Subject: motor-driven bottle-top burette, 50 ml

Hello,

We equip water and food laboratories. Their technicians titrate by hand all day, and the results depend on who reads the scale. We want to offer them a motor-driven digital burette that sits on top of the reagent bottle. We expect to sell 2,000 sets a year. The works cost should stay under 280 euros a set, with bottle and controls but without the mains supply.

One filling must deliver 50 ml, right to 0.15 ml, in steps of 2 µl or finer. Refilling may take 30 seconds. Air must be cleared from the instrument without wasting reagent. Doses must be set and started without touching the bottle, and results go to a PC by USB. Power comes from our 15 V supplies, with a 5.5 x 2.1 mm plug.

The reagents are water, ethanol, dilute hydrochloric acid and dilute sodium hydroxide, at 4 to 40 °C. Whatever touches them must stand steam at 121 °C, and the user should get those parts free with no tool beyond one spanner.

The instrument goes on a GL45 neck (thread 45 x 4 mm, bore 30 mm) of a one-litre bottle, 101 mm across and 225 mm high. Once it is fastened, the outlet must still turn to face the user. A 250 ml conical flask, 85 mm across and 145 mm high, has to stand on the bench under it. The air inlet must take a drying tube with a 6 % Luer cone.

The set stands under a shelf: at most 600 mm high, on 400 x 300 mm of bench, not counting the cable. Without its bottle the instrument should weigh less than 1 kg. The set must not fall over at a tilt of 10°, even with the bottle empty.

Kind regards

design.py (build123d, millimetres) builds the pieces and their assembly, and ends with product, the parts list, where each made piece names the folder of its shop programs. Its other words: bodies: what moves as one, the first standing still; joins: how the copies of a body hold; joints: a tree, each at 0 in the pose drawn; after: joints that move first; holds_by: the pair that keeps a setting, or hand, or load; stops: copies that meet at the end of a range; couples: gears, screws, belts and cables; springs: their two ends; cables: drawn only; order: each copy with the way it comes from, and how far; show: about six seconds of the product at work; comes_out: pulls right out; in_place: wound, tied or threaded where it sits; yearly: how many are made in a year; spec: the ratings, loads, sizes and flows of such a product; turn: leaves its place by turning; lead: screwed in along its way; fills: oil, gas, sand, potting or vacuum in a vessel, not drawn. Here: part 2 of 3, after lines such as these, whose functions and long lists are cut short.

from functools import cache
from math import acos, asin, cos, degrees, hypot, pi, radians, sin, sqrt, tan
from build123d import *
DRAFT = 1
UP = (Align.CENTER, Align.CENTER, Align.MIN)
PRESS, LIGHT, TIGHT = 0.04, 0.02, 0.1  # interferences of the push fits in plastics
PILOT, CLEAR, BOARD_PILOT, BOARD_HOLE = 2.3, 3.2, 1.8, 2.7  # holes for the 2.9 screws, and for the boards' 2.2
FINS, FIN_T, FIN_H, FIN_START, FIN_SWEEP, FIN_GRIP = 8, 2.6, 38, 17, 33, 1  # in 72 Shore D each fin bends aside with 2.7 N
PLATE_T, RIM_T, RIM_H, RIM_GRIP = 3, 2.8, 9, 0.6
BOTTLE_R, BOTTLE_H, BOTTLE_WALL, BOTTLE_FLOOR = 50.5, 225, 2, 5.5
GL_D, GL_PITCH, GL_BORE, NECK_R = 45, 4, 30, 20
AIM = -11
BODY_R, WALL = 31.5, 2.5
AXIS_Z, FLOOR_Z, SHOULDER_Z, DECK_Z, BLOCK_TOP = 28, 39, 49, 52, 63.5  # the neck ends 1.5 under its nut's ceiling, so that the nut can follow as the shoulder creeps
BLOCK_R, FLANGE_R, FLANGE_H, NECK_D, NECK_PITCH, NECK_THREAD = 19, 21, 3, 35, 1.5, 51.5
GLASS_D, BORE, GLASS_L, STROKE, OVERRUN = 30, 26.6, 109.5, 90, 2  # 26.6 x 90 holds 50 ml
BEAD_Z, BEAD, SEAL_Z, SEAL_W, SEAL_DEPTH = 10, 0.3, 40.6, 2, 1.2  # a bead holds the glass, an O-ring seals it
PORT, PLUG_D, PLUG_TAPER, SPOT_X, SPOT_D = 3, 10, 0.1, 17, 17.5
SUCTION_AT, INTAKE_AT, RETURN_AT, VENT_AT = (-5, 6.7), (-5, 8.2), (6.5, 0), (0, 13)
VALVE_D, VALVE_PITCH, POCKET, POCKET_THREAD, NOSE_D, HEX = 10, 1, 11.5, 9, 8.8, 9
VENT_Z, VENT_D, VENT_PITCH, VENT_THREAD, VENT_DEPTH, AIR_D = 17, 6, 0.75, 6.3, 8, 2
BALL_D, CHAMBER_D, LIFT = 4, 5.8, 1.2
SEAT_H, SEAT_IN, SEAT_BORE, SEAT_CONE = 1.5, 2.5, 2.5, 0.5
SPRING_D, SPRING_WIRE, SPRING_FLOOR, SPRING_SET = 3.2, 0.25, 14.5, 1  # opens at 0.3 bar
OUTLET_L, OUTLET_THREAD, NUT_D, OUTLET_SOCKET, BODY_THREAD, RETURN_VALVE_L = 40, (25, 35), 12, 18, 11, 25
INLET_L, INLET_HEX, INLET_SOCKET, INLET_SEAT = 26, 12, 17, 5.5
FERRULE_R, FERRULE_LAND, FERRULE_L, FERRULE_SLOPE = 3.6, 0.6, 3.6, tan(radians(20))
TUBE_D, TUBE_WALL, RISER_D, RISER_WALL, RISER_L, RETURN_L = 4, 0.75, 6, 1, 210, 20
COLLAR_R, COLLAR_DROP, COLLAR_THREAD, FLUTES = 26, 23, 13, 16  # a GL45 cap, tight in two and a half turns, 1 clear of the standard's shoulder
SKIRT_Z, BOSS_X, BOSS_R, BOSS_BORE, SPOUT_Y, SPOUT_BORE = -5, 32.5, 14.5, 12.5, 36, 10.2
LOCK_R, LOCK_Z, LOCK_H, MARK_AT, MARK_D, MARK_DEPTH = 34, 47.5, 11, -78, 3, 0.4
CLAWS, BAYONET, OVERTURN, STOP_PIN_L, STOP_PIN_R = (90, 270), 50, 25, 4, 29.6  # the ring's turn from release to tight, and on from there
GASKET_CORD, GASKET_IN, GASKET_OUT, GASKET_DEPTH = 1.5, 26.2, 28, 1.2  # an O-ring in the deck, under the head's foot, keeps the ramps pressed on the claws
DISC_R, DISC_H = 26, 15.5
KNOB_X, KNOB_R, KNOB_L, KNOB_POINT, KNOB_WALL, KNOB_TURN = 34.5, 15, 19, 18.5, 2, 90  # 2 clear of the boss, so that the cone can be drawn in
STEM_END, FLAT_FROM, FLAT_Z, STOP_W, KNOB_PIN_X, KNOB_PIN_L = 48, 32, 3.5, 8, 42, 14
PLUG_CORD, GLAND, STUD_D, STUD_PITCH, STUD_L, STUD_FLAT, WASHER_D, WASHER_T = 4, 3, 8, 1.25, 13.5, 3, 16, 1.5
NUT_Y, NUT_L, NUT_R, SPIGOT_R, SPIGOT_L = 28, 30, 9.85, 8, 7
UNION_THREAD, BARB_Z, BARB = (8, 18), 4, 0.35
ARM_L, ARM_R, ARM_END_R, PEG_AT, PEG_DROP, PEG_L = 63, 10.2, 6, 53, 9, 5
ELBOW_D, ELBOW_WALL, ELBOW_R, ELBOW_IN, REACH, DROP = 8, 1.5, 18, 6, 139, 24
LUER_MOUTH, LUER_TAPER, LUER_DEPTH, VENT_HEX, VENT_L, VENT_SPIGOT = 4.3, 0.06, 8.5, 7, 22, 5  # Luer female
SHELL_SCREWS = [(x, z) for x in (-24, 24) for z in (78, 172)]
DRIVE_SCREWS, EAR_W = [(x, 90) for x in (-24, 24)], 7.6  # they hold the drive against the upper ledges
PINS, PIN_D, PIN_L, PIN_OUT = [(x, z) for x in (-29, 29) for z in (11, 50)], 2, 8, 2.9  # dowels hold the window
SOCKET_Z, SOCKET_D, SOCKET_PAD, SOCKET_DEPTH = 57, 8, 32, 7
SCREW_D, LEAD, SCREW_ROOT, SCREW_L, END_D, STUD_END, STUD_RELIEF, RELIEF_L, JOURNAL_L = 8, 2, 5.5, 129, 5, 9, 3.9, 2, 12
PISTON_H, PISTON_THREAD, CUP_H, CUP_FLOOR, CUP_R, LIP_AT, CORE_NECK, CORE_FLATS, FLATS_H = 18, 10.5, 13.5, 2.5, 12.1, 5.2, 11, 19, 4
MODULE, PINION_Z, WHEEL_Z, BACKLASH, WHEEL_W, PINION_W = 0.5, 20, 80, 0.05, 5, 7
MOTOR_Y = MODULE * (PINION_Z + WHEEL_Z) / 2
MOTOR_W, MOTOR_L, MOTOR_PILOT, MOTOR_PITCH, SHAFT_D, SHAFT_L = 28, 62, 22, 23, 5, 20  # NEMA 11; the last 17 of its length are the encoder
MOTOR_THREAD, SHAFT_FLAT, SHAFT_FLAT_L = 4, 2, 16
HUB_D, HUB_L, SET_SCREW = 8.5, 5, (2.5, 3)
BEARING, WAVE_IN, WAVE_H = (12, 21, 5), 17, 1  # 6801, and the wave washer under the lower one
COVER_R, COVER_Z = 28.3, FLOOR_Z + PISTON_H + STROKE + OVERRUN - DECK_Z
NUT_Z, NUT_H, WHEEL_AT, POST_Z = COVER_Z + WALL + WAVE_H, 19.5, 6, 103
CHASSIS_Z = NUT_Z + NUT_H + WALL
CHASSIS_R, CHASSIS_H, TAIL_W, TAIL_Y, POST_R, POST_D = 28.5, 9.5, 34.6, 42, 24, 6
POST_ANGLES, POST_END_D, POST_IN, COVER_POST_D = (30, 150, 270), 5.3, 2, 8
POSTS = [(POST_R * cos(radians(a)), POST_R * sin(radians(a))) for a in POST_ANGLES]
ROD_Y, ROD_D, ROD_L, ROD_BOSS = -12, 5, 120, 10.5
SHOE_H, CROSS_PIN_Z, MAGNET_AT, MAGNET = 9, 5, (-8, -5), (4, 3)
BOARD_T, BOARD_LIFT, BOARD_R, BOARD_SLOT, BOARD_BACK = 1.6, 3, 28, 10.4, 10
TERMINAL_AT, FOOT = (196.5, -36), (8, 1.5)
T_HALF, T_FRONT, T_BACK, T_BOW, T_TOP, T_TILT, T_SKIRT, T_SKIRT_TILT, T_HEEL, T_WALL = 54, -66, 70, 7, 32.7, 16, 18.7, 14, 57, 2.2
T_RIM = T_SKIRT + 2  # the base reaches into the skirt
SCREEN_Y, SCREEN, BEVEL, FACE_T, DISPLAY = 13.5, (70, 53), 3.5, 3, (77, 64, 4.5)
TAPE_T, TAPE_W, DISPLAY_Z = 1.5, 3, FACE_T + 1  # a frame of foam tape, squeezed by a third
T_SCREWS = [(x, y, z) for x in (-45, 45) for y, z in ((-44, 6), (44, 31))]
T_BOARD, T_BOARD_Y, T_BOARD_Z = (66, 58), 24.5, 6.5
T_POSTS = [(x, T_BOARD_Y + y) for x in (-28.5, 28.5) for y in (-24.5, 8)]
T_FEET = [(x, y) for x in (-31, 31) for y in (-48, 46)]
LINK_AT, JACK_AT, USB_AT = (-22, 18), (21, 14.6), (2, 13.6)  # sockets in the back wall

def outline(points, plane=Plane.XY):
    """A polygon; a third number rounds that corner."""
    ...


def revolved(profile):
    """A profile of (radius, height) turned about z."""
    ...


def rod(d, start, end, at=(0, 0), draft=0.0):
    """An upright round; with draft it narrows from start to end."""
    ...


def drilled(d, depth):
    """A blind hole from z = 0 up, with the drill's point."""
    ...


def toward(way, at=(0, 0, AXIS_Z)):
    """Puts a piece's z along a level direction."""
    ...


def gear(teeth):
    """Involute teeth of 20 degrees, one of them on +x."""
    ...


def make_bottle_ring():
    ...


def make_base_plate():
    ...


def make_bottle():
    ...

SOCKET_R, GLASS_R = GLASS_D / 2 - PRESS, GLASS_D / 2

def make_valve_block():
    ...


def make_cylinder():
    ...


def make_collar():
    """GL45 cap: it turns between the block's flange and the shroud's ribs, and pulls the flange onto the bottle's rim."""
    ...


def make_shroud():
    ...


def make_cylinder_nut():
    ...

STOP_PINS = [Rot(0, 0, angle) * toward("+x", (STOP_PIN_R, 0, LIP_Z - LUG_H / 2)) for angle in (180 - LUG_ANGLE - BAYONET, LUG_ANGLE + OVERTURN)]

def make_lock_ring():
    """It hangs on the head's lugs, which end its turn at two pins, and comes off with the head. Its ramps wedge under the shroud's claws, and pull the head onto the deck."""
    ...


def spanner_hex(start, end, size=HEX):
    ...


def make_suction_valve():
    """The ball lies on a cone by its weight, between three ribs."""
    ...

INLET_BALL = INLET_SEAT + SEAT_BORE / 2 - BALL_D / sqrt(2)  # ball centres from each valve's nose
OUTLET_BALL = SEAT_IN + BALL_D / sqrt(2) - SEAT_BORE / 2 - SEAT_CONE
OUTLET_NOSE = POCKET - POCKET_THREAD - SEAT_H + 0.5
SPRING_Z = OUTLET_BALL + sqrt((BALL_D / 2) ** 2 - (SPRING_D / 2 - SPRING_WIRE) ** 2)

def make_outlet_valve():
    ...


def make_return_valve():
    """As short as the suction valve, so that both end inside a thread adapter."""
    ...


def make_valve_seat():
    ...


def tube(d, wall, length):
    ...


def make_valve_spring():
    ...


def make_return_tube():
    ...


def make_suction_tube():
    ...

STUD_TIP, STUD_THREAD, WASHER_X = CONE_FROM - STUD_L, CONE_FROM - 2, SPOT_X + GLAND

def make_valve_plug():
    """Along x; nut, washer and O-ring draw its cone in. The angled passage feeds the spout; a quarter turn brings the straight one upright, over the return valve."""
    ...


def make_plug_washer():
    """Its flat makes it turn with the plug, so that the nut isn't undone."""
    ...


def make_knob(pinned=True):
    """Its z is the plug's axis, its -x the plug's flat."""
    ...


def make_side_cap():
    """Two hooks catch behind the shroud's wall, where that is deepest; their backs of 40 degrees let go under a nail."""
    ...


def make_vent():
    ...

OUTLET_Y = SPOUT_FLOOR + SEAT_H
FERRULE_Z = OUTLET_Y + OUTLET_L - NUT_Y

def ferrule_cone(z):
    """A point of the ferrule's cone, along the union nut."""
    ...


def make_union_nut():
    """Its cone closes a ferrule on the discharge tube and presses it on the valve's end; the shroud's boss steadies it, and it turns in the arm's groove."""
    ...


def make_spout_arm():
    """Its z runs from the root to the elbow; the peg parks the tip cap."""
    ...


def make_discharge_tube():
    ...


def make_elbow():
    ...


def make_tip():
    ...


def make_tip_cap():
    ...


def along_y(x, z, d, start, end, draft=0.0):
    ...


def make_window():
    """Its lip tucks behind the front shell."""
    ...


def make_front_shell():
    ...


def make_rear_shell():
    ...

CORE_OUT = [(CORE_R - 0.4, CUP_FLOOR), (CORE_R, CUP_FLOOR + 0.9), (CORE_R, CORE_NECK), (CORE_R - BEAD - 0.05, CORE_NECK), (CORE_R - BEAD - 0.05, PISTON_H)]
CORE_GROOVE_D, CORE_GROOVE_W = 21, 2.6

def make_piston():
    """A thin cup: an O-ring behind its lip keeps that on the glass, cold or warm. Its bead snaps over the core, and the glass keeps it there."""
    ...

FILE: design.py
def make_piston_core():
    """A spanner on its flats tightens it on the spindle; its hole goes through, and lets the air out of the cup."""
    with BuildPart() as core:
        add(revolved([(0, CUP_FLOOR), *CORE_OUT, (0, PISTON_H)]))
        add(Pos(0, 0, LIP_AT - CORE_GROOVE_W / 2) * tube(BORE, (BORE - CORE_GROOVE_D) / 2, CORE_GROOVE_W), mode=Mode.SUBTRACT)
        add([rod(END_D - 0.8, 0, PISTON_H), rod(END_D, PISTON_H - PISTON_THREAD, PISTON_H)], mode=Mode.SUBTRACT)
        with BuildSketch(Plane.XY.offset(PISTON_H)):
            Circle(CUP_R)
            Rectangle(BORE, CORE_FLATS, mode=Mode.SUBTRACT)
        extrude(amount=-FLATS_H, mode=Mode.SUBTRACT)
    return core.part


SCREW_FLAT, NUT_FLAT, NUT_BORE, NUT_ROOT, NUT_THREAD = 0.6, 0.7, 6, 8.5, 12  # Tr8 x 2
NUT_PHASE = (FLOOR_Z + PISTON_H + LEAD / 2 - DECK_Z - NUT_Z) % LEAD


def thread_turn(root, mouth, flat):
    """One turn of a trapezoidal groove, between two diameters."""
    flare = tan(radians(15)) * abs(mouth - root) / 2 + flat / 2
    with BuildPart() as turn:
        with BuildLine():
            Helix(LEAD, LEAD, SCREW_D / 2)
        add(outline([(root / 2, -flat / 2), (mouth / 2, -flare), (mouth / 2, flare), (root / 2, flat / 2)], Plane.XZ))
        sweep(is_frenet=True)
    return turn.part


def make_spindle():
    with BuildPart() as spindle:
        Cylinder(SCREW_D / 2, SCREW_L, align=UP, rotation=(0, 0, 90))
        with Locations(*[(0, 0, LEAD * k) for k in range(-1, SCREW_L // LEAD + 2)]):
            add(thread_turn(SCREW_ROOT, SCREW_D + 0.4, SCREW_FLAT), mode=Mode.SUBTRACT)
        add([rod(END_D, -STUD_END, -RELIEF_L), rod(STUD_RELIEF, -RELIEF_L, 0), rod(END_D - LIGHT, SCREW_L, SCREW_L + JOURNAL_L)])
        add(toward("+x", (0, 0, SCREW_L + CROSS_PIN_Z)) * rod(PIN_D - LIGHT, -END_D, END_D), mode=Mode.SUBTRACT)
    return spindle.part


JOURNAL_R, COLLET_R = (BEARING[0] + PRESS) / 2, 7.1


def make_drive_nut():
    """The spindle's nut, between two bearing seats, in one with its gear wheel. After a reversal the controller takes up the thread's 0.1 of play before it counts."""
    rim, web = MODULE * WHEEL_Z / 2 - 2.7, 2.2
    with BuildPart() as nut:
        with BuildSketch(Plane.XY.offset(WHEEL_AT)):
            add(gear(WHEEL_Z))
        extrude(amount=WHEEL_W)
        add([rod(2 * rim, face, face + way * (WHEEL_W - web) / 2, draft=5) for face, way in ((WHEEL_AT, 1), (WHEEL_AT + WHEEL_W, -1))], mode=Mode.SUBTRACT)
        add(revolved([(0, 0), (JOURNAL_R - 0.3, 0), (JOURNAL_R, 0.8), (JOURNAL_R, BEARING[2]), (COLLET_R - 0.1, BEARING[2]), (COLLET_R, WHEEL_AT + WHEEL_W / 2),
                      (COLLET_R - 0.1, NUT_H - BEARING[2]), (JOURNAL_R, NUT_H - BEARING[2]), (JOURNAL_R, NUT_H - 0.8), (JOURNAL_R - 0.3, NUT_H), (0, NUT_H)]))
        add([rod(NUT_BORE, 0, NUT_H).rotate(Axis.Z, 90), rod(NUT_ROOT + 0.4, NUT_H, NUT_THREAD, draft=0.6)], mode=Mode.SUBTRACT)
        with Locations(*[(0, 0, NUT_PHASE + LEAD * k) for k in range(-2, NUT_THREAD // LEAD + 1)]):
            add(thread_turn(NUT_ROOT, NUT_BORE - 0.4, NUT_FLAT), mode=Mode.SUBTRACT)
    return nut.part


def make_pinion():
    """It slides onto the motor's shaft, and a set screw in its hub bears on the flat."""
    with BuildPart() as pinion:
        with BuildSketch():
            add(gear(PINION_Z))
        extrude(amount=PINION_W)
        add(rod(HUB_D, PINION_W, PINION_W + HUB_L))
        add([rod(SHAFT_D, 0, PINION_W + HUB_L), toward("+x", (0, 0, PINION_W + HUB_L / 2)) * rod(SET_SCREW[0], 0, HUB_D)], mode=Mode.SUBTRACT)
    return pinion.part


def chassis_body(inset):
    with BuildPart() as body:
        with BuildSketch(Plane.XY.offset(-CHASSIS_H)):
            Circle(CHASSIS_R - inset)
            with Locations((0, TAIL_Y / 2)):
                RectangleRounded(TAIL_W - 2 * inset, TAIL_Y - 2 * inset, 6 - inset)
        extrude(amount=CHASSIS_H - (WALL if inset else 0), taper=0.6)
    return body.part


BEARING_SEAT, SLIDING_SEAT, PILOT_SEAT = BEARING[1] - PRESS, BEARING[1] + 0.03, MOTOR_PILOT + 0.03


def bearing_cup(d, floor, mouth):
    r, way = d / 2, 1 if mouth > floor else -1
    return revolved([(r, floor), (13, floor), (12.9, mouth), (r + 0.4, mouth), (r, mouth - way * 0.6)])


MOTOR_HOLES = [(x * MOTOR_PITCH / 2, MOTOR_Y + y * MOTOR_PITCH / 2) for x in (-1, 1) for y in (-1, 1)]
ROD_SEAT, ROD_Z = ROD_D - 0.05, -1
POST_END, POST_TOP, SPIGOT_D, SPIGOT_H = POST_Z - CHASSIS_Z, POST_Z + POST_IN - COVER_Z, POST_END_D - 0.03, POST_IN + 0.5


def make_chassis(spigots=True):
    """Its top face, z = 0, carries the motor. The bearing's seat, the seat of the motor's pilot and the posts' spigots are cut in one set-up."""
    with BuildPart() as chassis:
        add(chassis_body(0))
        add(chassis_body(2), mode=Mode.SUBTRACT)
        add(bearing_cup(BEARING_SEAT, -WALL, -WALL - BEARING[2]))
        for angle in (30, 150, 210, 270, 330):
            with BuildSketch(Plane.XY.offset(-WALL).rotated((0, 0, angle))):
                with Locations((19.8, 0)):
                    Rectangle(15, 1.7)
            extrude(amount=-BEARING[2], taper=1)
        add([rod(POST_D, -1, end, at, 0.6) for at in POSTS for end in (POST_END, BOARD_LIFT)])
        if spigots:
            add([Pos(*at, POST_END) * tube(SPIGOT_D + 2, 1, SPIGOT_H) for at in POSTS], mode=Mode.SUBTRACT)
        add(rod(ROD_D + 4, 0, ROD_BOSS, (0, ROD_Y), 0.6))
        add([rod(d, end, -WALL, at, 0.6) for at in POSTS for d, end in ((PILOT + 0.25, POST_END), (BOARD_PILOT + 0.1, BOARD_LIFT))], mode=Mode.SUBTRACT)
        add(Pos(0, ROD_Y, ROD_BOSS) * Rot(180, 0, 0) * drilled(ROD_SEAT, ROD_BOSS - ROD_Z), mode=Mode.SUBTRACT)
        add([rod(13.5, -WALL, 0), rod(17, -WALL, 0.8 - WALL), rod(PILOT_SEAT, -WALL, 0, (0, MOTOR_Y))], mode=Mode.SUBTRACT)
        add([rod(3, -WALL, 0, at) for at in MOTOR_HOLES], mode=Mode.SUBTRACT)
    return chassis.part


def make_bearing_cover(machined=True):
    """The lower bearing slides in it on a wave washer. The chassis' spigots centre it, its skirt goes over the glass, and its ears are screwed to the rear shell."""
    ear_z = DRIVE_SCREWS[0][1] - COVER_Z
    with BuildPart() as cover:
        add(rod(2 * COVER_R, 0, WALL, draft=DRAFT))
        add(bearing_cup(SLIDING_SEAT, WALL, WALL + WAVE_H + BEARING[2]))
        add(revolved([(GLASS_R + 0.3, 0), (GLASS_R + 2.5, 0), (GLASS_R + 2.4, -5), (GLASS_R + 1.1, -5), (GLASS_R + 0.35, -3.5)]))
        add([rod(COVER_POST_D, WALL, POST_TOP, at, 0.6) for at in POSTS])
        with BuildSketch():
            with Locations(*[(x, -WALL / 2) for x, _ in DRIVE_SCREWS]):
                Rectangle(EAR_W, WALL - 2 * ear_z * tan(radians(0.55)))
        extrude(amount=ear_z - EAR_W / 2, taper=0.55)
        add([rod(CLEAR + 0.2, 0, POST_TOP, at, 0.5) for at in POSTS] + [rod(WAVE_IN, 0, WALL)], mode=Mode.SUBTRACT)
        if machined:
            add([rod(POST_END_D, POST_TOP - POST_IN, POST_TOP, at) for at in POSTS] + [along_y(x, ear_z, CLEAR + 0.2, -2 * WALL, WALL) for x, _ in DRIVE_SCREWS], mode=Mode.SUBTRACT)
    return cover.part


def make_guide_shoe():
    """It keeps the spindle from turning, and carries the home magnet."""
    with BuildPart() as shoe:
        add([rod(END_D + 5, 0, SHOE_H, draft=0.6), rod(ROD_D + 4.6, 0, SHOE_H, (0, ROD_Y), 0.6), rod(MAGNET[0] + 3, 0, MAGNET[1] + 1.5, MAGNET_AT, 0.6)])
        with BuildSketch():
            Polygon((0, 0), MAGNET_AT, (0, ROD_Y), (3, ROD_Y), (3, 0), align=None)
        extrude(amount=WALL)
        with BuildSketch():
            with Locations((0, ROD_Y / 2)):
                Rectangle(2, -ROD_Y)
        extrude(amount=SHOE_H - 1, taper=0.6)
        with BuildSketch(Plane.XY.offset(SHOE_H)):  # a slot, so that the rod guides only against turning
            with Locations((0, ROD_Y)):
                SlotOverall(ROD_D + 0.8, ROD_D + 0.15, rotation=90)
        extrude(amount=-SHOE_H, taper=-0.6, mode=Mode.SUBTRACT)
        add([rod(END_D, 0, SHOE_H), rod(MAGNET[0] + 0.15, 0, MAGNET[1], MAGNET_AT)], mode=Mode.SUBTRACT)
        add(toward("+x", (0, 0, CROSS_PIN_Z)) * rod(PIN_D - PRESS, -6, 6), mode=Mode.SUBTRACT)
    return shoe.part


def make_driver_board():
    with BuildPart() as board:
        with BuildSketch() as plan:
            Circle(BOARD_R)
            with Locations((0, BOARD_BACK + 20)):
                Rectangle(MOTOR_W + 2, 40, mode=Mode.SUBTRACT)
            with Locations((0, 36.5)):
                Rectangle(60, 40, mode=Mode.SUBTRACT)
            fillet([v for v in plan.vertices() if abs(v.Y - BOARD_BACK) < 0.1], 1)
            with Locations((0, ROD_Y / 2)):
                SlotCenterToCenter(-ROD_Y, BOARD_SLOT, rotation=90, mode=Mode.SUBTRACT)
            with Locations(*POSTS):
                Circle(BOARD_HOLE / 2, mode=Mode.SUBTRACT)
        extrude(amount=BOARD_T)
    return board.part


# ---- Terminal

def tilted(z, angle, y=0):
    return Plane((0, y, z + y * tan(radians(angle))), (1, 0, 0), (0, -sin(radians(angle)), cos(radians(angle))))


SCREEN_PLANE = tilted(T_TOP, T_TILT, SCREEN_Y)


def terminal_plan(z, angle, half, front, back, corner):
    """The bow-fronted outline, on a plane that rises toward the back."""
    k = 1 / cos(radians(angle))
    with BuildSketch(tilted(z, angle)) as plan:
        with BuildLine():
            bow = ThreePointArc((-half, (front + T_BOW) * k), (0, front * k), (half, (front + T_BOW) * k))
            Polyline(bow @ 1, (half, back * k), (-half, back * k), bow @ 0)
        make_face()
        fillet(plan.vertices(), corner)
    return plan.sketch


@cache
def top_body(inset):
    with BuildPart() as body:
        loft([terminal_plan(T_SKIRT, T_SKIRT_TILT, T_HALF - inset, T_FRONT + inset, T_BACK - inset, 3 - inset * 0.8),
              terminal_plan(T_TOP - inset / T_WALL * FACE_T / cos(radians(T_TILT)), T_TILT, T_HALF - 0.7 - inset, T_FRONT + 0.6 + inset, T_BACK - 4 - inset, 3 - inset * 0.8)], ruled=True)
        if not inset:
            fillet(body.faces().sort_by(SortBy.AREA).filter_by(lambda f: f.normal_at().Z > 0.9)[-1].edges(), 1.5)
    return body.part


def make_terminal_top():
    wide, high = SCREEN
    with BuildPart() as top:
        add(top_body(0))
        add(top_body(T_WALL), mode=Mode.SUBTRACT)
        for x, y, z in T_SCREWS:
            ceiling = T_TOP + y * tan(radians(T_TILT)) - 2
            add(rod(6.4, ceiling, z, (x, y), 0.6))
            add(rod(PILOT + 0.1, z, ceiling - 1, (x, y), 0.6), mode=Mode.SUBTRACT)
        with BuildSketch(SCREEN_PLANE.offset(-FACE_T)):  # four ribs locate the display
            with Locations((DISPLAY[0] / 2 + 1.5, 0), (-DISPLAY[0] / 2 - 1.5, 0)):
                Rectangle(2.8, 30)
            with Locations((0, DISPLAY[1] / 2 + 1.5), (0, -DISPLAY[1] / 2 - 1.5)):
                Rectangle(40, 2.8)
        extrude(amount=-2.5, taper=T_TILT + 3)
        for depth, more in ((0, 2 * BEVEL), (FACE_T - 0.6, 0.5), (FACE_T, 0)):
            with BuildSketch(SCREEN_PLANE.offset(-depth)):
                Rectangle(wide + more, high + more)
        loft(ruled=True, mode=Mode.SUBTRACT)
    return top.part


@cache
def base_body(inset):
    half, front, back = T_HALF - T_WALL - 0.3 - inset, T_FRONT + T_WALL + 0.3 + inset, T_BACK - T_WALL - 0.8 - inset
    heel, under = T_HEEL - inset, 33 + inset
    with BuildPart() as body:
        loft([terminal_plan(inset, 0, half - 0.8, front + 0.3, back - 0.6, 3 - inset), terminal_plan(T_RIM, T_SKIRT_TILT, half, front, back, 3 - inset)], ruled=True)
        extrude(outline([(heel, 0), (heel + 0.5, under - 5, 4 + inset), (T_BACK, under), (T_BACK, 0)], Plane.YZ), 60, both=True, mode=Mode.SUBTRACT)
    return body.part


def make_terminal_base():
    with BuildPart() as base:
        add(base_body(0))
        add(base_body(T_WALL), mode=Mode.SUBTRACT)
        for x, y, z in T_SCREWS:
            add(rod(10.4, 0, z, (x, y), 0.6))
            add([rod(6.6, 0, z - 2.5, (x, y), 0.6), rod(CLEAR, 0, z, (x, y))], mode=Mode.SUBTRACT)
        for at in T_POSTS:
            add(rod(5.4, T_WALL, T_BOARD_Z, at, DRAFT))
            add(rod(BOARD_PILOT, T_BOARD_Z, 1.1, at, 0.6), mode=Mode.SUBTRACT)
        with BuildPart():  # four ribs carry the display
            with BuildSketch(Plane.XY.offset(1)):
                with Locations(*[(x, y) for x in (-42.6, 42.6) for y in (-12, 24)]):
                    Rectangle(15, 1.9)
            extrude(amount=40, taper=0.5)
            split(bisect_by=SCREEN_PLANE.offset(-DISPLAY_Z - DISPLAY[2]), keep=Keep.BOTTOM)
            add(Solid.make_box(98.6, 200, 100, Plane((-49.3, -100, 0))), mode=Mode.INTERSECT)
        add(along_y(*LINK_AT, SOCKET_D + 0.2, T_HEEL - 5, T_HEEL + 5), mode=Mode.SUBTRACT)
        with Locations(*[(x, T_HEEL, z) for x, z in (JACK_AT, USB_AT)]):  # plugs of 12 across go in to the sockets' faces
            Box(12.8, 10, 12.8, mode=Mode.SUBTRACT)
    return base.part


def make_display_tape():
    with BuildPart() as tape:
        with BuildSketch():
            RectangleRounded(*DISPLAY[:2], 1)
            RectangleRounded(DISPLAY[0] - 2 * TAPE_W, DISPLAY[1] - 2 * TAPE_W, 1, mode=Mode.SUBTRACT)
        extrude(amount=TAPE_T)
    return tape.part


def make_terminal_board():
    with BuildPart() as board:
        with BuildSketch():
            RectangleRounded(*T_BOARD, 2)
            with Locations(*[(x, y - T_BOARD_Y) for x, y in T_POSTS]):
                Circle(BOARD_HOLE / 2, mode=Mode.SUBTRACT)
        extrude(amount=BOARD_T)
    return board.part


# ---- Bought parts

def make_motor():
    with BuildPart() as motor:
        Box(MOTOR_W, MOTOR_W, MOTOR_L, align=UP)
        chamfer(motor.edges().filter_by(Axis.Z), 1.5)
        add(rod(MOTOR_PILOT, -2, 0))
        add([rod(2.5, 0, MOTOR_THREAD, (x, y - MOTOR_Y)) for x, y in MOTOR_HOLES] + [rod(SHAFT_D + 0.1, -2, 30)], mode=Mode.SUBTRACT)
    return motor.part


def make_motor_shaft():
    with BuildPart() as shaft:
        add(rod(SHAFT_D - LIGHT, -SHAFT_L, 30))
        with Locations((SHAFT_FLAT + 1, 0, -SHAFT_L)):
            Box(2, SHAFT_D, SHAFT_FLAT_L, align=UP, mode=Mode.SUBTRACT)
    return shaft.part


def make_bearing():
    bore, outside, width = BEARING
    balls = lambda r: Pos(0, 0, width / 2) * Torus((bore + outside) / 4, r)
    return tube(14.9, 1.45, width) - balls(1.3), tube(outside, 2.85, width) + balls(1.2)


def make_set_screw(d, length):
    with BuildPart() as screw:
        add(revolved([(0, -length), (0.38 * d, -length), (d / 2, 0.12 * d - length), (d / 2, 0), (0, 0)]))
        add(spanner_hex(-length / 2, 0, d / 2), mode=Mode.SUBTRACT)
    return screw.part


def make_ferrule():
    """As closed on its tube; its z is the union nut's."""
    r, nose = (TUBE_D - PRESS) / 2, FERRULE_Z + FERRULE_L
    return revolved([(r, FERRULE_Z), (FERRULE_R, FERRULE_Z), ferrule_cone(FERRULE_Z + FERRULE_LAND), ferrule_cone(nose), (r, nose)])


def make_screw(d, length, head_d, head_h, point):
    """Pan head; a screw for plastics ends in a point."""
    with BuildPart() as screw:
        add(revolved([(0, -length), (0.3 if point else d / 2 - 0.3, -length), (d / 2, (0.8 * d if point else 0.3) - length), (d / 2, 0), (head_d / 2, 0), (head_d / 2, head_h, head_h / 2), (0, head_h)]))
        with BuildSketch(Plane.XY.offset(head_h)):
            Rectangle(d, 0.6)
            Rectangle(0.6, d)
        extrude(amount=-head_h / 2, mode=Mode.SUBTRACT)
    return screw.part


def make_nut(height):
    """M8."""
    with BuildPart() as nut:
        with BuildSketch():
            RegularPolygon(6.5, 6, major_radius=False)
            Circle(4, mode=Mode.SUBTRACT)
        extrude(amount=height)
        add(revolved([(0, 0), (6.5, 0), (7.6, 0.8), (7.6, height - 0.8), (6.5, height), (0, height)]), mode=Mode.INTERSECT)
    return nut.part


def make_dowel(d, length):
    c = d / 10
    return revolved([(0, 0), (d / 2 - c, 0), (d / 2, c), (d / 2, length - c), (d / 2 - c, length), (0, length)])


def make_socket():
    return revolved([(0, -12), (SOCKET_D / 2, -12), (SOCKET_D / 2, 0), (5.5, 0), (5.5, 2), (2.75, 2), (2.75, 2 - SOCKET_DEPTH), (0, 2 - SOCKET_DEPTH)])


PLUG_BODY, PLUG_TAIL = 9, 24


def make_cable_plug():
    """Right-angled, with its key and its snap inside; the cable leaves along +y."""
    with BuildPart() as plug:
        add([rod(5.5, -SOCKET_DEPTH, 0), revolved([(0, 0), (4.75, 0), (4.75, PLUG_BODY + 5, 3), (0, PLUG_BODY + 5)])])
        add(toward("+y", (0, 0, PLUG_BODY)) * rod(8.5, 0, PLUG_TAIL, draft=3))
    return plug.part


# ---- Places

WET = Pos(0, 0, BOTTLE_H) * Rot(0, 0, AIM)
HEAD = WET * Pos(0, 0, DECK_Z)
DESK = Pos(*TERMINAL_AT, PLATE_T + FOOT[1])
T_BOARD_PLACE = DESK * Pos(0, T_BOARD_Y, T_BOARD_Z)
FLIP = Rot(180, 0, 0)
SUCTION = WET * Pos(*SUCTION_AT, POCKET) * FLIP
OUTLETS = [WET * toward("-y", (0, -OUTLET_Y, AXIS_Z)), WET * Pos(*RETURN_AT, POCKET - SEAT_H) * FLIP]
SPOUT = WET * toward("-y")
BEND = WET * Pos(0, ELBOW_R - REACH, AXIS_Z)
TIP = WET * Pos(0, -REACH, AXIS_Z - DROP) * FLIP
PARKED = WET * Pos(0, -NUT_Y - NUT_L - PEG_AT, AXIS_Z - PEG_DROP) * FLIP
SPINDLE = WET * Pos(0, 0, FLOOR_Z + PISTON_H)
SHOE = SPINDLE * Pos(0, 0, SCREW_L)
DRIVE = HEAD * Pos(0, 0, CHASSIS_Z)
RING = WET * Pos(0, 0, LOCK_Z)
ROTOR = DRIVE * Pos(0, MOTOR_Y) * Rot(0, 0, 180 / PINION_Z)
PINION = ROTOR * Pos(0, 0, NUT_Z + WHEEL_AT - 1 - CHASSIS_Z)
BEARINGS = [HEAD * Pos(0, 0, z) for z in (NUT_Z, NUT_Z + NUT_H - BEARING[2])]
SOCKETS = [HEAD * toward("+y", (0, SOCKET_PAD, SOCKET_Z)), DESK * toward("+y", (LINK_AT[0], T_HEEL + 0.4, LINK_AT[1])) * Rot(0, 0, 90)]
SOCKET_WALLS = [3.8, T_WALL + 0.2]

if __name__ == "__main__":
    seat, spring, ball = make_valve_seat(), make_valve_spring(), Sphere(BALL_D / 2)
    long_screw, screw, short_screw = make_screw(2.9, 19, 5.5, 2.4, True), make_screw(2.9, 9.5, 5.5, 2.4, True), make_screw(2.2, 6.5, 4.2, 1.8, True)
    motor_screw, thin_nut, pin, socket, cable_plug = make_screw(2.5, 6, 5, 2.1, False), make_nut(4), make_dowel(PIN_D, PIN_L), make_socket(), make_cable_plug()
    (inner_ring, outer_ring), foot = make_bearing(), rod(FOOT[0], 0, -FOOT[1], draft=23)
    assembly = Compound(children=[
        Pos() * make_base_plate(),  # Base plate-1
        Pos() * make_bottle_ring(),  # Bottle ring-1
        Pos() * make_bottle(),  # Bottle-1
        WET * make_valve_block(),  # Valve block-1
        WET * Pos(0, 0, FLOOR_Z) * make_cylinder(),  # Cylinder-1
        WET * Pos(0, 0, SEAL_Z + SEAL_W / 2) * Torus(GLASS_R + 0.75, 0.75),  # Cylinder O-ring-1
        WET * make_collar(),  # Collar-1
        WET * make_shroud(),  # Shroud-1
        HEAD * make_cylinder_nut(),  # Cylinder nut-1
        HEAD * Pos(0, 0, -GASKET_DEPTH / 2) * Torus(GASKET_IN + GASKET_CORD / 2, GASKET_CORD / 2),  # Lock O-ring-1
        RING * make_lock_ring(),  # Lock ring-1
        *[RING * place * make_dowel(PIN_D, STOP_PIN_L) for place in STOP_PINS],  # Stop pin
        SUCTION * make_suction_valve(),  # Suction valve-1
        SUCTION * Pos(0, 0, INLET_SOCKET) * make_suction_tube(),  # Suction tube-1
        OUTLETS[0] * make_outlet_valve(),  # Outlet valve-1
        OUTLETS[1] * make_return_valve(),  # Return valve-1
        *[place * Pos(0, 0, -SEAT_H) * seat for place in OUTLETS],  # Valve seat
        *[place * Pos(0, 0, SPRING_Z) * spring for place in OUTLETS],  # Valve spring
        *[place * Pos(0, 0, OUTLET_BALL) * ball for place in OUTLETS],  # Ball
        SUCTION * Pos(0, 0, INLET_BALL) * ball,  # Ball-3
        OUTLETS[1] * Pos(0, 0, OUTLET_SOCKET) * make_return_tube(),  # Return tube-1
        WET * toward("+y", (0, BLOCK_R, VENT_Z)) * make_vent(),  # Vent-1
        WET * Pos(0, 0, AXIS_Z) * make_valve_plug(),  # Valve plug-1
        WET * toward("-x") * Pos(0, 0, SPOT_X + GLAND / 2) * Torus((STUD_D + PLUG_CORD) / 2, PLUG_CORD / 2),  # Plug O-ring-1
        WET * toward("-x") * Pos(0, 0, WASHER_X) * make_plug_washer(),  # Plug washer-1
        WET * toward("-x") * Pos(0, 0, WASHER_X + WASHER_T) * make_nut(6.8),  # Plug nut-1
        WET * toward("-x") * Pos(0, 0, BOSS_X) * Rot(0, 0, 90) * make_side_cap(),  # Side cap-1
        WET * toward("+x") * Pos(0, 0, KNOB_X) * make_knob(),  # Knob-1
        WET * Pos(KNOB_PIN_X, 0, AXIS_Z - KNOB_PIN_L / 2) * make_dowel(PIN_D, KNOB_PIN_L),  # Knob pin-1
        SPOUT * Pos(0, 0, NUT_Y) * make_ferrule(),  # Ferrule-1
        SPOUT * Pos(0, 0, NUT_Y) * make_union_nut(),  # Union nut-1
        SPOUT * Pos(0, 0, NUT_Y + NUT_L) * make_spout_arm(),  # Spout arm-1
        BEND * make_discharge_tube(),  # Discharge tube-1
        BEND * make_elbow(),  # Elbow-1
        TIP * make_tip(),  # Tip-1
        PARKED * make_tip_cap(),  # Tip cap-1
        HEAD * make_rear_shell(),  # Rear shell-1
        HEAD * make_front_shell(),  # Front shell-1
        HEAD * make_window(),  # Window-1
        *[HEAD * toward("+y", (x, -PIN_OUT, z)) * pin for x, z in PINS],  # Window pin
        *[HEAD * toward("+y", (x, WALL, z)) * screw for x, z in SHELL_SCREWS],  # Case screw
        WET * Pos(0, 0, FLOOR_Z) * make_piston(),  # Piston-1
        WET * Pos(0, 0, FLOOR_Z) * make_piston_core(),  # Piston core-1
        WET * Pos(0, 0, FLOOR_Z + LIP_AT) * Torus(CORE_GROOVE_D / 2 + 1, 1),  # Piston O-ring-1
        SPINDLE * make_spindle(),  # Spindle-1
        SHOE * make_guide_shoe(),  # Guide shoe-1
        SHOE * toward("+x", (-PIN_L / 2, 0, CROSS_PIN_Z)) * pin,  # Cross pin-1
        SHOE * Pos(*MAGNET_AT) * rod(MAGNET[0], 0, MAGNET[1]),  # Magnet-1
        DRIVE * make_chassis(),  # Chassis-1
        HEAD * Pos(0, 0, COVER_Z) * make_bearing_cover(),  # Bearing cover-1
        *[HEAD * Pos(*at, COVER_Z) * FLIP * long_screw for at in POSTS],  # Cover screw
        *[HEAD * toward("-y", (x, -WALL, z)) * screw for x, z in DRIVE_SCREWS],  # Drive screw
        HEAD * Pos(0, 0, NUT_Z - WAVE_H) * tube(BEARING[1] - 0.4, (BEARING[1] - 0.4 - WAVE_IN) / 2, WAVE_H),  # Wave washer-1
        HEAD * Pos(0, 0, NUT_Z) * make_drive_nut(),  # Drive nut-1
        *[place * inner_ring for place in BEARINGS],  # Bearing inner ring
        *[place * outer_ring for place in BEARINGS],  # Bearing outer ring
        DRIVE * Pos(0, MOTOR_Y) * make_motor(),  # Motor-1
        ROTOR * make_motor_shaft(),  # Motor shaft-1
        PINION * make_pinion(),  # Pinion-1
        PINION * toward("+x", (SHAFT_FLAT + SET_SCREW[1], 0, PINION_W + HUB_L / 2)) * make_set_screw(*SET_SCREW),  # Set screw-1
        *[DRIVE * Pos(*at, -WALL) * FLIP * tube(6, 1.65, 0.5) for at in MOTOR_HOLES],  # Motor washer
        *[DRIVE * Pos(*at, -WALL - 0.5) * FLIP * motor_screw for at in MOTOR_HOLES],  # Motor screw
        DRIVE * Pos(0, ROD_Y, ROD_Z) * make_dowel(ROD_D, ROD_L),  # Guide rod-1
        DRIVE * Pos(0, 0, BOARD_LIFT) * make_driver_board(),  # Driver board-1
        *[DRIVE * Pos(*at, BOARD_LIFT + BOARD_T) * short_screw for at in POSTS],  # Board screw
        *[place * socket for place in SOCKETS],  # Socket
        *[place * Pos(0, 0, -wall - 4) * thin_nut for place, wall in zip(SOCKETS, SOCKET_WALLS)],  # Socket nut
        *[place * Pos(0, 0, 2) * cable_plug for place in SOCKETS],  # Cable plug
        DESK * make_terminal_base(),  # Terminal base-1
        DESK * make_terminal_top(),  # Terminal top-1
        DESK * SCREEN_PLANE.location * Pos(0, 0, -DISPLAY_Z - DISPLAY[2] / 2) * Box(*DISPLAY),  # Display-1
        DESK * SCREEN_PLANE.location * Pos(0, 0, -DISPLAY_Z) * make_display_tape(),  # Display tape-1
        T_BOARD_PLACE * make_terminal_board(),  # Terminal board-1
        *[DESK * Pos(*at, T_BOARD_Z + BOARD_T) * short_screw for at in T_POSTS],  # Board screw
        *[DESK * Pos(x, y, z - 2.5) * FLIP * screw for x, y, z in T_SCREWS],  # Case screw
        *[DESK * Pos(*at) * foot for at in T_FEET],  # Foot
    ])


def thread(male, d, pitch, start, end, at=(0, 0)):
    return {"male": male, "d": d, "pitch": pitch, "from": [*at, start], "to": [*at, end]}


def spot(place, x=0, y=0, z=0):
    return [round(v, 3) for v in (place * Pos(x, y, z)).position]


def way(place, x=0, y=0, z=0):
    return [round(v, 5) for v in (place * Pos(x, y, z)).position - place.position]


def copies(name, first, last):
    return [f"{name}-{k}" for k in range(first, last + 1)]


def put(names, direction, travel):
    return {"put": [names] if isinstance(names, str) else names, "from": direction, "travel": travel}


def wires(body, colours, *stations):
    """A harness, one wire a pole. A station is a place, the harness's middle there, the step from wire to wire, and the way it runs."""
    return [{"d": 1, "finish": f"{colour} plastic", "through": [[body, spot(place, *Vector(middle) + Vector(step) * (k - (len(colours) - 1) / 2)), run] for place, middle, step, run in stations]}
            for k, colour in enumerate(colours)]


def made(name, material, finish, **more):
    return {name: {"folder": name.lower().replace(" ", "_"), "material": material, "finish": finish, **more}}


WHITE, NATURAL, MILKY, GREY, BLACK, PALE = "#eceff2 plastic", "#efeeec plastic", "#dfe2ec plastic", "#8f9ca8 plastic", "black plastic", "#c3cdd9 plastic"
ABOVE, BELOW = [0, 0, 1], [0, 0, -1]
FRONT, BACK, RIGHT, LEFT = way(WET, y=-1), way(WET, y=1), way(WET, x=1), way(WET, x=-1)
TRAVEL = STROKE + OVERRUN
NUT_TURN = TRAVEL / LEAD * 360
MOUNT_TURN = 990
INLET_LIFT = INLET_BALL - BALL_D / 2
MOTOR = "stepper motor NEMA 11, 28 x 62 with encoder of 500 lines, 1.8 deg, 0.45 A, 15 ohm, 95 N mm holding"
CABLE = "four-core cable 0.7 m with keyed, right-angled M8 snap-in connectors, female at the head"
BOARD_TOP = BOARD_LIFT + BOARD_T
LINK_CORES = ("red", "black", "blue", "white")

product = {
    "name": "Motorised bottle-top burette, 50 ml",
    "yearly": 2000,
    "pieces": {
        **made("Base plate", "PP", "#76828f plastic"),
        **made("Bottle ring", "TPE", "#98a3b3 plastic"),

        **made("Bottle", "borosilicate glass 3.3", "clear", threads=[thread(True, GL_D, GL_PITCH, 206, 222)]),
        **made("Valve block", "PTFE", "white plastic", threads=[
            thread(True, NECK_D, NECK_PITCH, NECK_THREAD, BLOCK_TOP), *[thread(False, VALVE_D, VALVE_PITCH, 0, POCKET_THREAD, at) for at in (SUCTION_AT, RETURN_AT)],
            {"male": False, "d": VALVE_D, "pitch": VALVE_PITCH, "from": [0, -BLOCK_R, AXIS_Z], "to": [0, POCKET_THREAD - BLOCK_R, AXIS_Z]},
            {"male": False, "d": VENT_D, "pitch": VENT_PITCH, "from": [0, BLOCK_R, VENT_Z], "to": [0, BLOCK_R - VENT_THREAD, VENT_Z]}]),
        **made("Cylinder", "borosilicate glass 3.3", "clear"),
        **made("Collar", "PP", WHITE, threads=[thread(False, GL_D, GL_PITCH, -COLLAR_THREAD, -1.2)]),
        **made("Shroud", "PP", WHITE),
        **made("Cylinder nut", "PP", "white plastic", threads=[thread(False, NECK_D, NECK_PITCH, 0, DISC_H - WALL)]),
        **made("Lock ring", "brass C360", "chrome"),
        **made("Suction valve", "ETFE", NATURAL, threads=[thread(True, VALVE_D, VALVE_PITCH, 3, INLET_HEX)]),
        **made("Outlet valve", "ETFE", NATURAL, threads=[thread(True, VALVE_D, VALVE_PITCH, OUTLET_NOSE, BODY_THREAD), thread(True, NUT_D, VALVE_PITCH, *OUTLET_THREAD)]),
        **made("Return valve", "ETFE", NATURAL, threads=[thread(True, VALVE_D, VALVE_PITCH, OUTLET_NOSE, BODY_THREAD)]),
        **made("Valve seat", "PCTFE", NATURAL),
        **made("Suction tube", "FEP", MILKY),
        **made("Return tube", "FEP", MILKY),
        **made("Discharge tube", "FEP", MILKY, flexible=True),
        **made("Vent", "PP medical", NATURAL, threads=[thread(True, VENT_D, VENT_PITCH, -VENT_SPIGOT, 0)]),
        **made("Valve plug", "PCTFE", NATURAL, threads=[{"male": True, "d": STUD_D, "pitch": STUD_PITCH, "from": [STUD_THREAD, 0, 0], "to": [STUD_TIP, 0, 0]}]),
        **made("Plug washer", "stainless steel 316", "stainless steel"),
        **made("Side cap", "PP", WHITE),
        **made("Knob", "PP", GREY),
        **made("Union nut", "PP", NATURAL, threads=[thread(False, NUT_D, VALVE_PITCH, *UNION_THREAD)]),
        **made("Spout arm", "PP", NATURAL),
        **made("Elbow", "FEP", "clear"),
        **made("Tip", "FEP", MILKY),
        **made("Tip cap", "PP", NATURAL),
        **made("Rear shell", "ABS", WHITE),
        **made("Front shell", "ABS", WHITE),
        **made("Window", "PC", "clear"),
        **made("Piston", "PTFE", "white plastic"),
        **made("Piston core", "stainless steel 303", "stainless steel", threads=[thread(False, END_D, 0.8, PISTON_H - PISTON_THREAD, PISTON_H)]),
        **made("Spindle", "stainless steel 303", "stainless steel", threads=[thread(True, END_D, 0.8, -STUD_END, -RELIEF_L)]),
        **made("Guide shoe", "PA6", BLACK),
        **made("Chassis", "PA6-GF30", BLACK),
        **made("Bearing cover", "PA6-GF30", BLACK),
        **made("Drive nut", "acetal (POM)", "white plastic"),
        **made("Pinion", "brass C360", "brass", threads=[
            {"male": False, "d": SET_SCREW[0], "pitch": 0.45, "from": [HUB_D / 2, 0, PINION_W + HUB_L / 2], "to": [SHAFT_D / 2, 0, PINION_W + HUB_L / 2]}]),
        **made("Driver board", "FR4", "green"),
        **made("Terminal base", "ABS", PALE),
        **made("Terminal top", "ABS", PALE),
        **made("Display tape", "foam", "black foam"),
        **made("Terminal board", "FR4", "green"),
        "Ball": {"bought": "precision glass ball 4 mm", "material": "borosilicate glass 3.3", "finish": "clear", "grams": 0.08},
        "Valve spring": {"bought": f"compression spring, Hastelloy, wire {SPRING_WIRE}, {SPRING_D} outside, {SPRING_FLOOR - SPRING_Z + SPRING_SET:.1f} free, 8 coils, 0.19 N/mm",
                         "material": "nickel alloy C-22", "finish": "nickel", "grams": 0.04},  # it stands in the titrant, and bears hydrochloric acid
        "Plug O-ring": {"bought": "ORING 8x4", "material": "silicone"},
        "Lock O-ring": {"bought": "ORING 52x1.5", "material": "silicone"},  # 50 Shore A; a slight stretch keeps it in its groove
        "Cylinder O-ring": {"bought": "ORING 30x1.5", "material": "rubber FFKM"},
        "Piston O-ring": {"bought": "ORING 21x2", "material": "rubber FKM"},
        "Ferrule": {"bought": "flangeless ferrule for 4 mm tube", "material": "ETFE", "finish": NATURAL, "grams": 0.1},
        "Stop pin": {"bought": "ISO2338 2x4", "material": "stainless steel 304"},
        "Plug nut": {"bought": "ISO4032 M8", "material": "stainless steel 316"},
        "Window pin": {"bought": "ISO2338 2x8", "material": "stainless steel 304"},
        "Knob pin": {"bought": "grooved pin ISO 8740, 2 x 14", "material": "stainless steel 304", "finish": "stainless steel", "grams": 0.35},
        "Cross pin": {"bought": "ISO2338 2x8", "material": "stainless steel 304"},
        "Guide rod": {"bought": "ISO2338 5x120", "material": "stainless steel 304"},
        "Case screw": {"bought": "TAPPING 2.9x9.5"},
        "Cover screw": {"bought": "TAPPING 2.9x19"},
        "Drive screw": {"bought": "TAPPING 2.9x9.5"},
        "Set screw": {"bought": "ISO4026 M2.5x3"},
        "Wave washer": {"bought": "bearing preload wave washer 17 x 20.6, 2.2 free, 60 N at 1", "material": "spring steel", "finish": "blackened steel", "grams": 0.3},
        "Board screw": {"bought": "TAPPING 2.2x6.5"},
        "Motor screw": {"bought": "ISO7045 M2.5x6"},
        "Motor washer": {"bought": "DIN137 M2.5"},
        "Magnet": {"bought": "MAGNET 4x3"},
        "Bearing inner ring": {"bought": "BEARING 6801"},
        "Bearing outer ring": {"bought": "BEARING 6801"},
        "Motor": {"bought": MOTOR, "material": "steel", "finish": "blackened steel", "grams": 150,
                  "threads": [thread(False, 2.5, 0.45, 0, MOTOR_THREAD, (x, y - MOTOR_Y)) for x, y in MOTOR_HOLES]},
        "Motor shaft": {"bought": MOTOR, "material": "steel", "finish": "steel", "grams": 8},
        "Socket": {"bought": "M8 snap-in panel socket, four poles, 30 V 3 A", "material": "brass", "finish": "nickel", "grams": 5, "threads": [thread(True, SOCKET_D, 0.5, 0, -12)]},
        "Socket nut": {"bought": "ISO4035 M8x0.5"},
        "Cable plug": {"bought": CABLE, "material": "PVC", "finish": BLACK, "grams": 6},
        "Display": {"bought": "3.5 inch TFT display 320 x 240 with touch film, SPI, 3.3 V 0.4 W", "material": "glass", "finish": "#7d8896 plastic", "grams": 38},
        "Foot": {"bought": "FOOT 8x1.5"},
    },
    "bodies": {
        "stand": ["Base plate-1"],
        "bottle": ["Bottle-1"],
        "collar": ["Collar-1"],
        "burette": ["Valve block-1", "Cylinder-1", "Shroud-1", "Cylinder nut-1", "Cylinder O-ring-1", "Lock O-ring-1", "Suction valve-1", "Suction tube-1", "Return tube-1", "Vent-1",
                    "Outlet valve-1", "Return valve-1", *copies("Valve seat", 1, 2), *copies("Valve spring", 1, 2), "Plug O-ring-1", "Side cap-1", "Ferrule-1",
                    "Union nut-1", "Spout arm-1", "Discharge tube-1", "Elbow-1", "Tip-1"],
        "ring": ["Lock ring-1", *copies("Stop pin", 1, 2)],
        "head": ["Rear shell-1", "Front shell-1", "Window-1", *copies("Window pin", 1, 4), *copies("Case screw", 1, 4), "Chassis-1", "Bearing cover-1",
                 *copies("Cover screw", 1, 3), *copies("Drive screw", 1, 2), "Wave washer-1", *copies("Bearing outer ring", 1, 2), "Motor-1", *copies("Motor washer", 1, 4), *copies("Motor screw", 1, 4),
                 "Guide rod-1", "Driver board-1", *copies("Board screw", 1, 3), "Socket-1", "Socket nut-1"],
        "piston": ["Piston-1", "Piston core-1", "Piston O-ring-1", "Spindle-1", "Guide shoe-1", "Cross pin-1", "Magnet-1"],
        "drive nut": ["Drive nut-1", *copies("Bearing inner ring", 1, 2)],
        "rotor": ["Motor shaft-1", "Pinion-1", "Set screw-1"],
        "selector": ["Valve plug-1", "Knob-1", "Knob pin-1", "Plug washer-1", "Plug nut-1"],
        "discharge ball": ["Ball-1"],
        "return ball": ["Ball-2"],
        "suction ball": ["Ball-3"],
        "tip cap": ["Tip cap-1"],
        "cable plug": ["Cable plug-1"],
        "terminal plug": ["Cable plug-2"],
    },
    "joins": [
        ["Bottle ring-1", "Base plate-1", "press"],
        ["Display tape-1", "Display-1", "glue"], ["Display tape-1", "Terminal top-1", "glue"],
        *[[foot, "Terminal base-1", "glue"] for foot in copies("Foot", 1, 4)], *[[foot, "Base plate-1", "rests"] for foot in copies("Foot", 1, 4)],
        *[[pin, "Lock ring-1", "press"] for pin in copies("Stop pin", 1, 2)], ["Valve seat-1", "Outlet valve-1", "press"], ["Valve seat-2", "Return valve-1", "press"],
        ["Cylinder-1", "Valve block-1", "snap"], ["Side cap-1", "Shroud-1", "snap"], ["Piston-1", "Piston core-1", "snap"],
        ["Suction tube-1", "Suction valve-1", "press"], ["Return tube-1", "Return valve-1", "press"], ["Discharge tube-1", "Outlet valve-1", "press"], ["Ferrule-1", "Discharge tube-1", "crimp"],
        ["Spout arm-1", "Union nut-1", "snap"], ["Elbow-1", "Spout arm-1", "press"], ["Tip-1", "Discharge tube-1", "weld"], ["Knob pin-1", "Valve plug-1", "press"],
        *[[pin, shell, "glue"] for pin in copies("Window pin", 1, 4) for shell in ("Window-1", "Rear shell-1")],
        ["Cross pin-1", "Spindle-1", "press"], ["Cross pin-1", "Guide shoe-1", "press"], ["Magnet-1", "Guide shoe-1", "glue"], ["Guide rod-1", "Chassis-1", "press"],
        *[[ring, "Drive nut-1", "press"] for ring in copies("Bearing inner ring", 1, 2)], ["Bearing outer ring-2", "Chassis-1", "press"],
    ],
    "joints": [
        {"name": "seat", "type": "slide", "on": "stand", "moves": "bottle", "at": [0, 0, 0], "axis": ABOVE, "range": [0, FIN_H + 2], "comes_out": True,
         "holds_by": ["Bottle ring-1", "Bottle-1"]},
        {"name": "mount", "type": "screw", "on": "bottle", "moves": "collar", "at": spot(WET), "axis": ABOVE, "pitch": GL_PITCH, "range": [0, MOUNT_TURN], "comes_out": True},
        {"name": "aim", "type": "hinge", "on": "collar", "moves": "burette", "at": spot(WET), "axis": ABOVE, "holds_by": ["Valve block-1", "Collar-1"]},
        {"name": "lift", "type": "slide", "on": "burette", "moves": "head", "at": spot(HEAD), "axis": ABOVE, "range": [0, GLASS_L + 5], "after": {"lock": BAYONET}, "comes_out": True,
         "holds_by": ["Piston-1", "Cylinder-1"]},
        {"name": "lock", "type": "hinge", "on": "head", "moves": "ring", "at": spot(HEAD), "axis": ABOVE, "range": [0, BAYONET], "holds_by": ["Lock ring-1", "Shroud-1"]},
        {"name": "motor", "type": "hinge", "on": "head", "moves": "rotor", "at": spot(DRIVE, y=MOTOR_Y), "axis": ABOVE, "range": [0, NUT_TURN * WHEEL_Z / PINION_Z]},
        {"name": "nut", "type": "hinge", "on": "head", "moves": "drive nut", "at": spot(DRIVE), "axis": ABOVE, "range": [-NUT_TURN, 0]},
        {"name": "stroke", "type": "slide", "on": "head", "moves": "piston", "at": spot(SPINDLE), "axis": ABOVE, "range": [0, TRAVEL]},
        {"name": "knob", "type": "hinge", "on": "burette", "moves": "selector", "at": spot(WET, z=AXIS_Z), "axis": RIGHT, "range": [0, KNOB_TURN],
         "holds_by": ["Valve plug-1", "Valve block-1"]},
        {"name": "discharge", "type": "slide", "on": "burette", "moves": "discharge ball", "at": spot(OUTLETS[0], z=OUTLET_BALL), "axis": FRONT, "range": [0, LIFT], "holds_by": "load"},
        {"name": "return", "type": "slide", "on": "burette", "moves": "return ball", "at": spot(OUTLETS[1], z=OUTLET_BALL), "axis": BELOW, "range": [0, LIFT], "holds_by": "load"},
        {"name": "suction", "type": "slide", "on": "burette", "moves": "suction ball", "at": spot(SUCTION, z=INLET_BALL), "axis": ABOVE, "range": [0, INLET_LIFT], "holds_by": "load"},
        {"name": "cap", "type": "slide", "on": "burette", "moves": "tip cap", "at": spot(PARKED), "axis": BELOW, "range": [0, PEG_L + 3], "comes_out": True,
         "holds_by": ["Tip cap-1", "Spout arm-1"]},
        {"name": "unplug", "type": "slide", "on": "head", "moves": "cable plug", "at": spot(SOCKETS[0]), "axis": BACK, "range": [0, SOCKET_DEPTH + 2], "comes_out": True,
         "holds_by": ["Cable plug-1", "Socket-1"]},
        {"name": "detach", "type": "slide", "on": "stand", "moves": "terminal plug", "at": spot(SOCKETS[1]), "axis": [0, 1, 0], "range": [0, SOCKET_DEPTH + 2], "comes_out": True,
         "holds_by": ["Cable plug-2", "Socket-2"]},
    ],
    "stops": [
        {"joint": "stroke", "at": 0, "between": ["Piston-1", "Valve block-1"]}, {"joint": "stroke", "at": TRAVEL, "between": ["Piston core-1", "Bearing cover-1"]},
        {"joint": "lock", "at": 0, "between": ["Lock ring-1", "Shroud-1"]}, {"joint": "lock", "at": BAYONET, "between": ["Stop pin-1", "Rear shell-1"]},
        {"joint": "lift", "at": 0, "between": ["Rear shell-1", "Shroud-1"]},
        *[{"joint": "knob", "at": at, "between": ["Knob-1", "Shroud-1"]} for at in (0, KNOB_TURN)],
        {"joint": "mount", "at": 0, "between": ["Valve block-1", "Bottle-1"]},
        *[{"joint": name, "at": at, "between": [f"Ball-{k}", stop]} for k, name, body in ((1, "discharge", "Outlet valve-1"), (2, "return", "Return valve-1"))
          for at, stop in ((0, f"Valve seat-{k}"), (LIFT, body))],
        {"joint": "suction", "at": 0, "between": ["Ball-3", "Suction valve-1"]}, {"joint": "suction", "at": INLET_LIFT, "between": ["Ball-3", "Valve block-1"]},
        {"joint": "cap", "at": 0, "between": ["Tip cap-1", "Spout arm-1"]}, {"joint": "unplug", "at": 0, "between": ["Cable plug-1", "Socket-1"]},
        {"joint": "detach", "at": 0, "between": ["Cable plug-2", "Socket-2"]},
    ],
    "couples": [
        {"follows": "nut", "drive": "motor", "ratio": -PINION_Z / WHEEL_Z, "between": ["Drive nut-1", "Pinion-1"]},
        {"follows": "stroke", "drive": "nut", "ratio": -LEAD / 360, "between": ["Spindle-1", "Drive nut-1"]},
    ],
    "springs": [{"copy": f"Valve spring-{k + 1}", "from": [ball, spot(OUTLETS[k], z=SPRING_Z)], "to": ["burette", spot(OUTLETS[k], z=SPRING_FLOOR)]}
                for k, ball in enumerate(("discharge ball", "return ball"))],
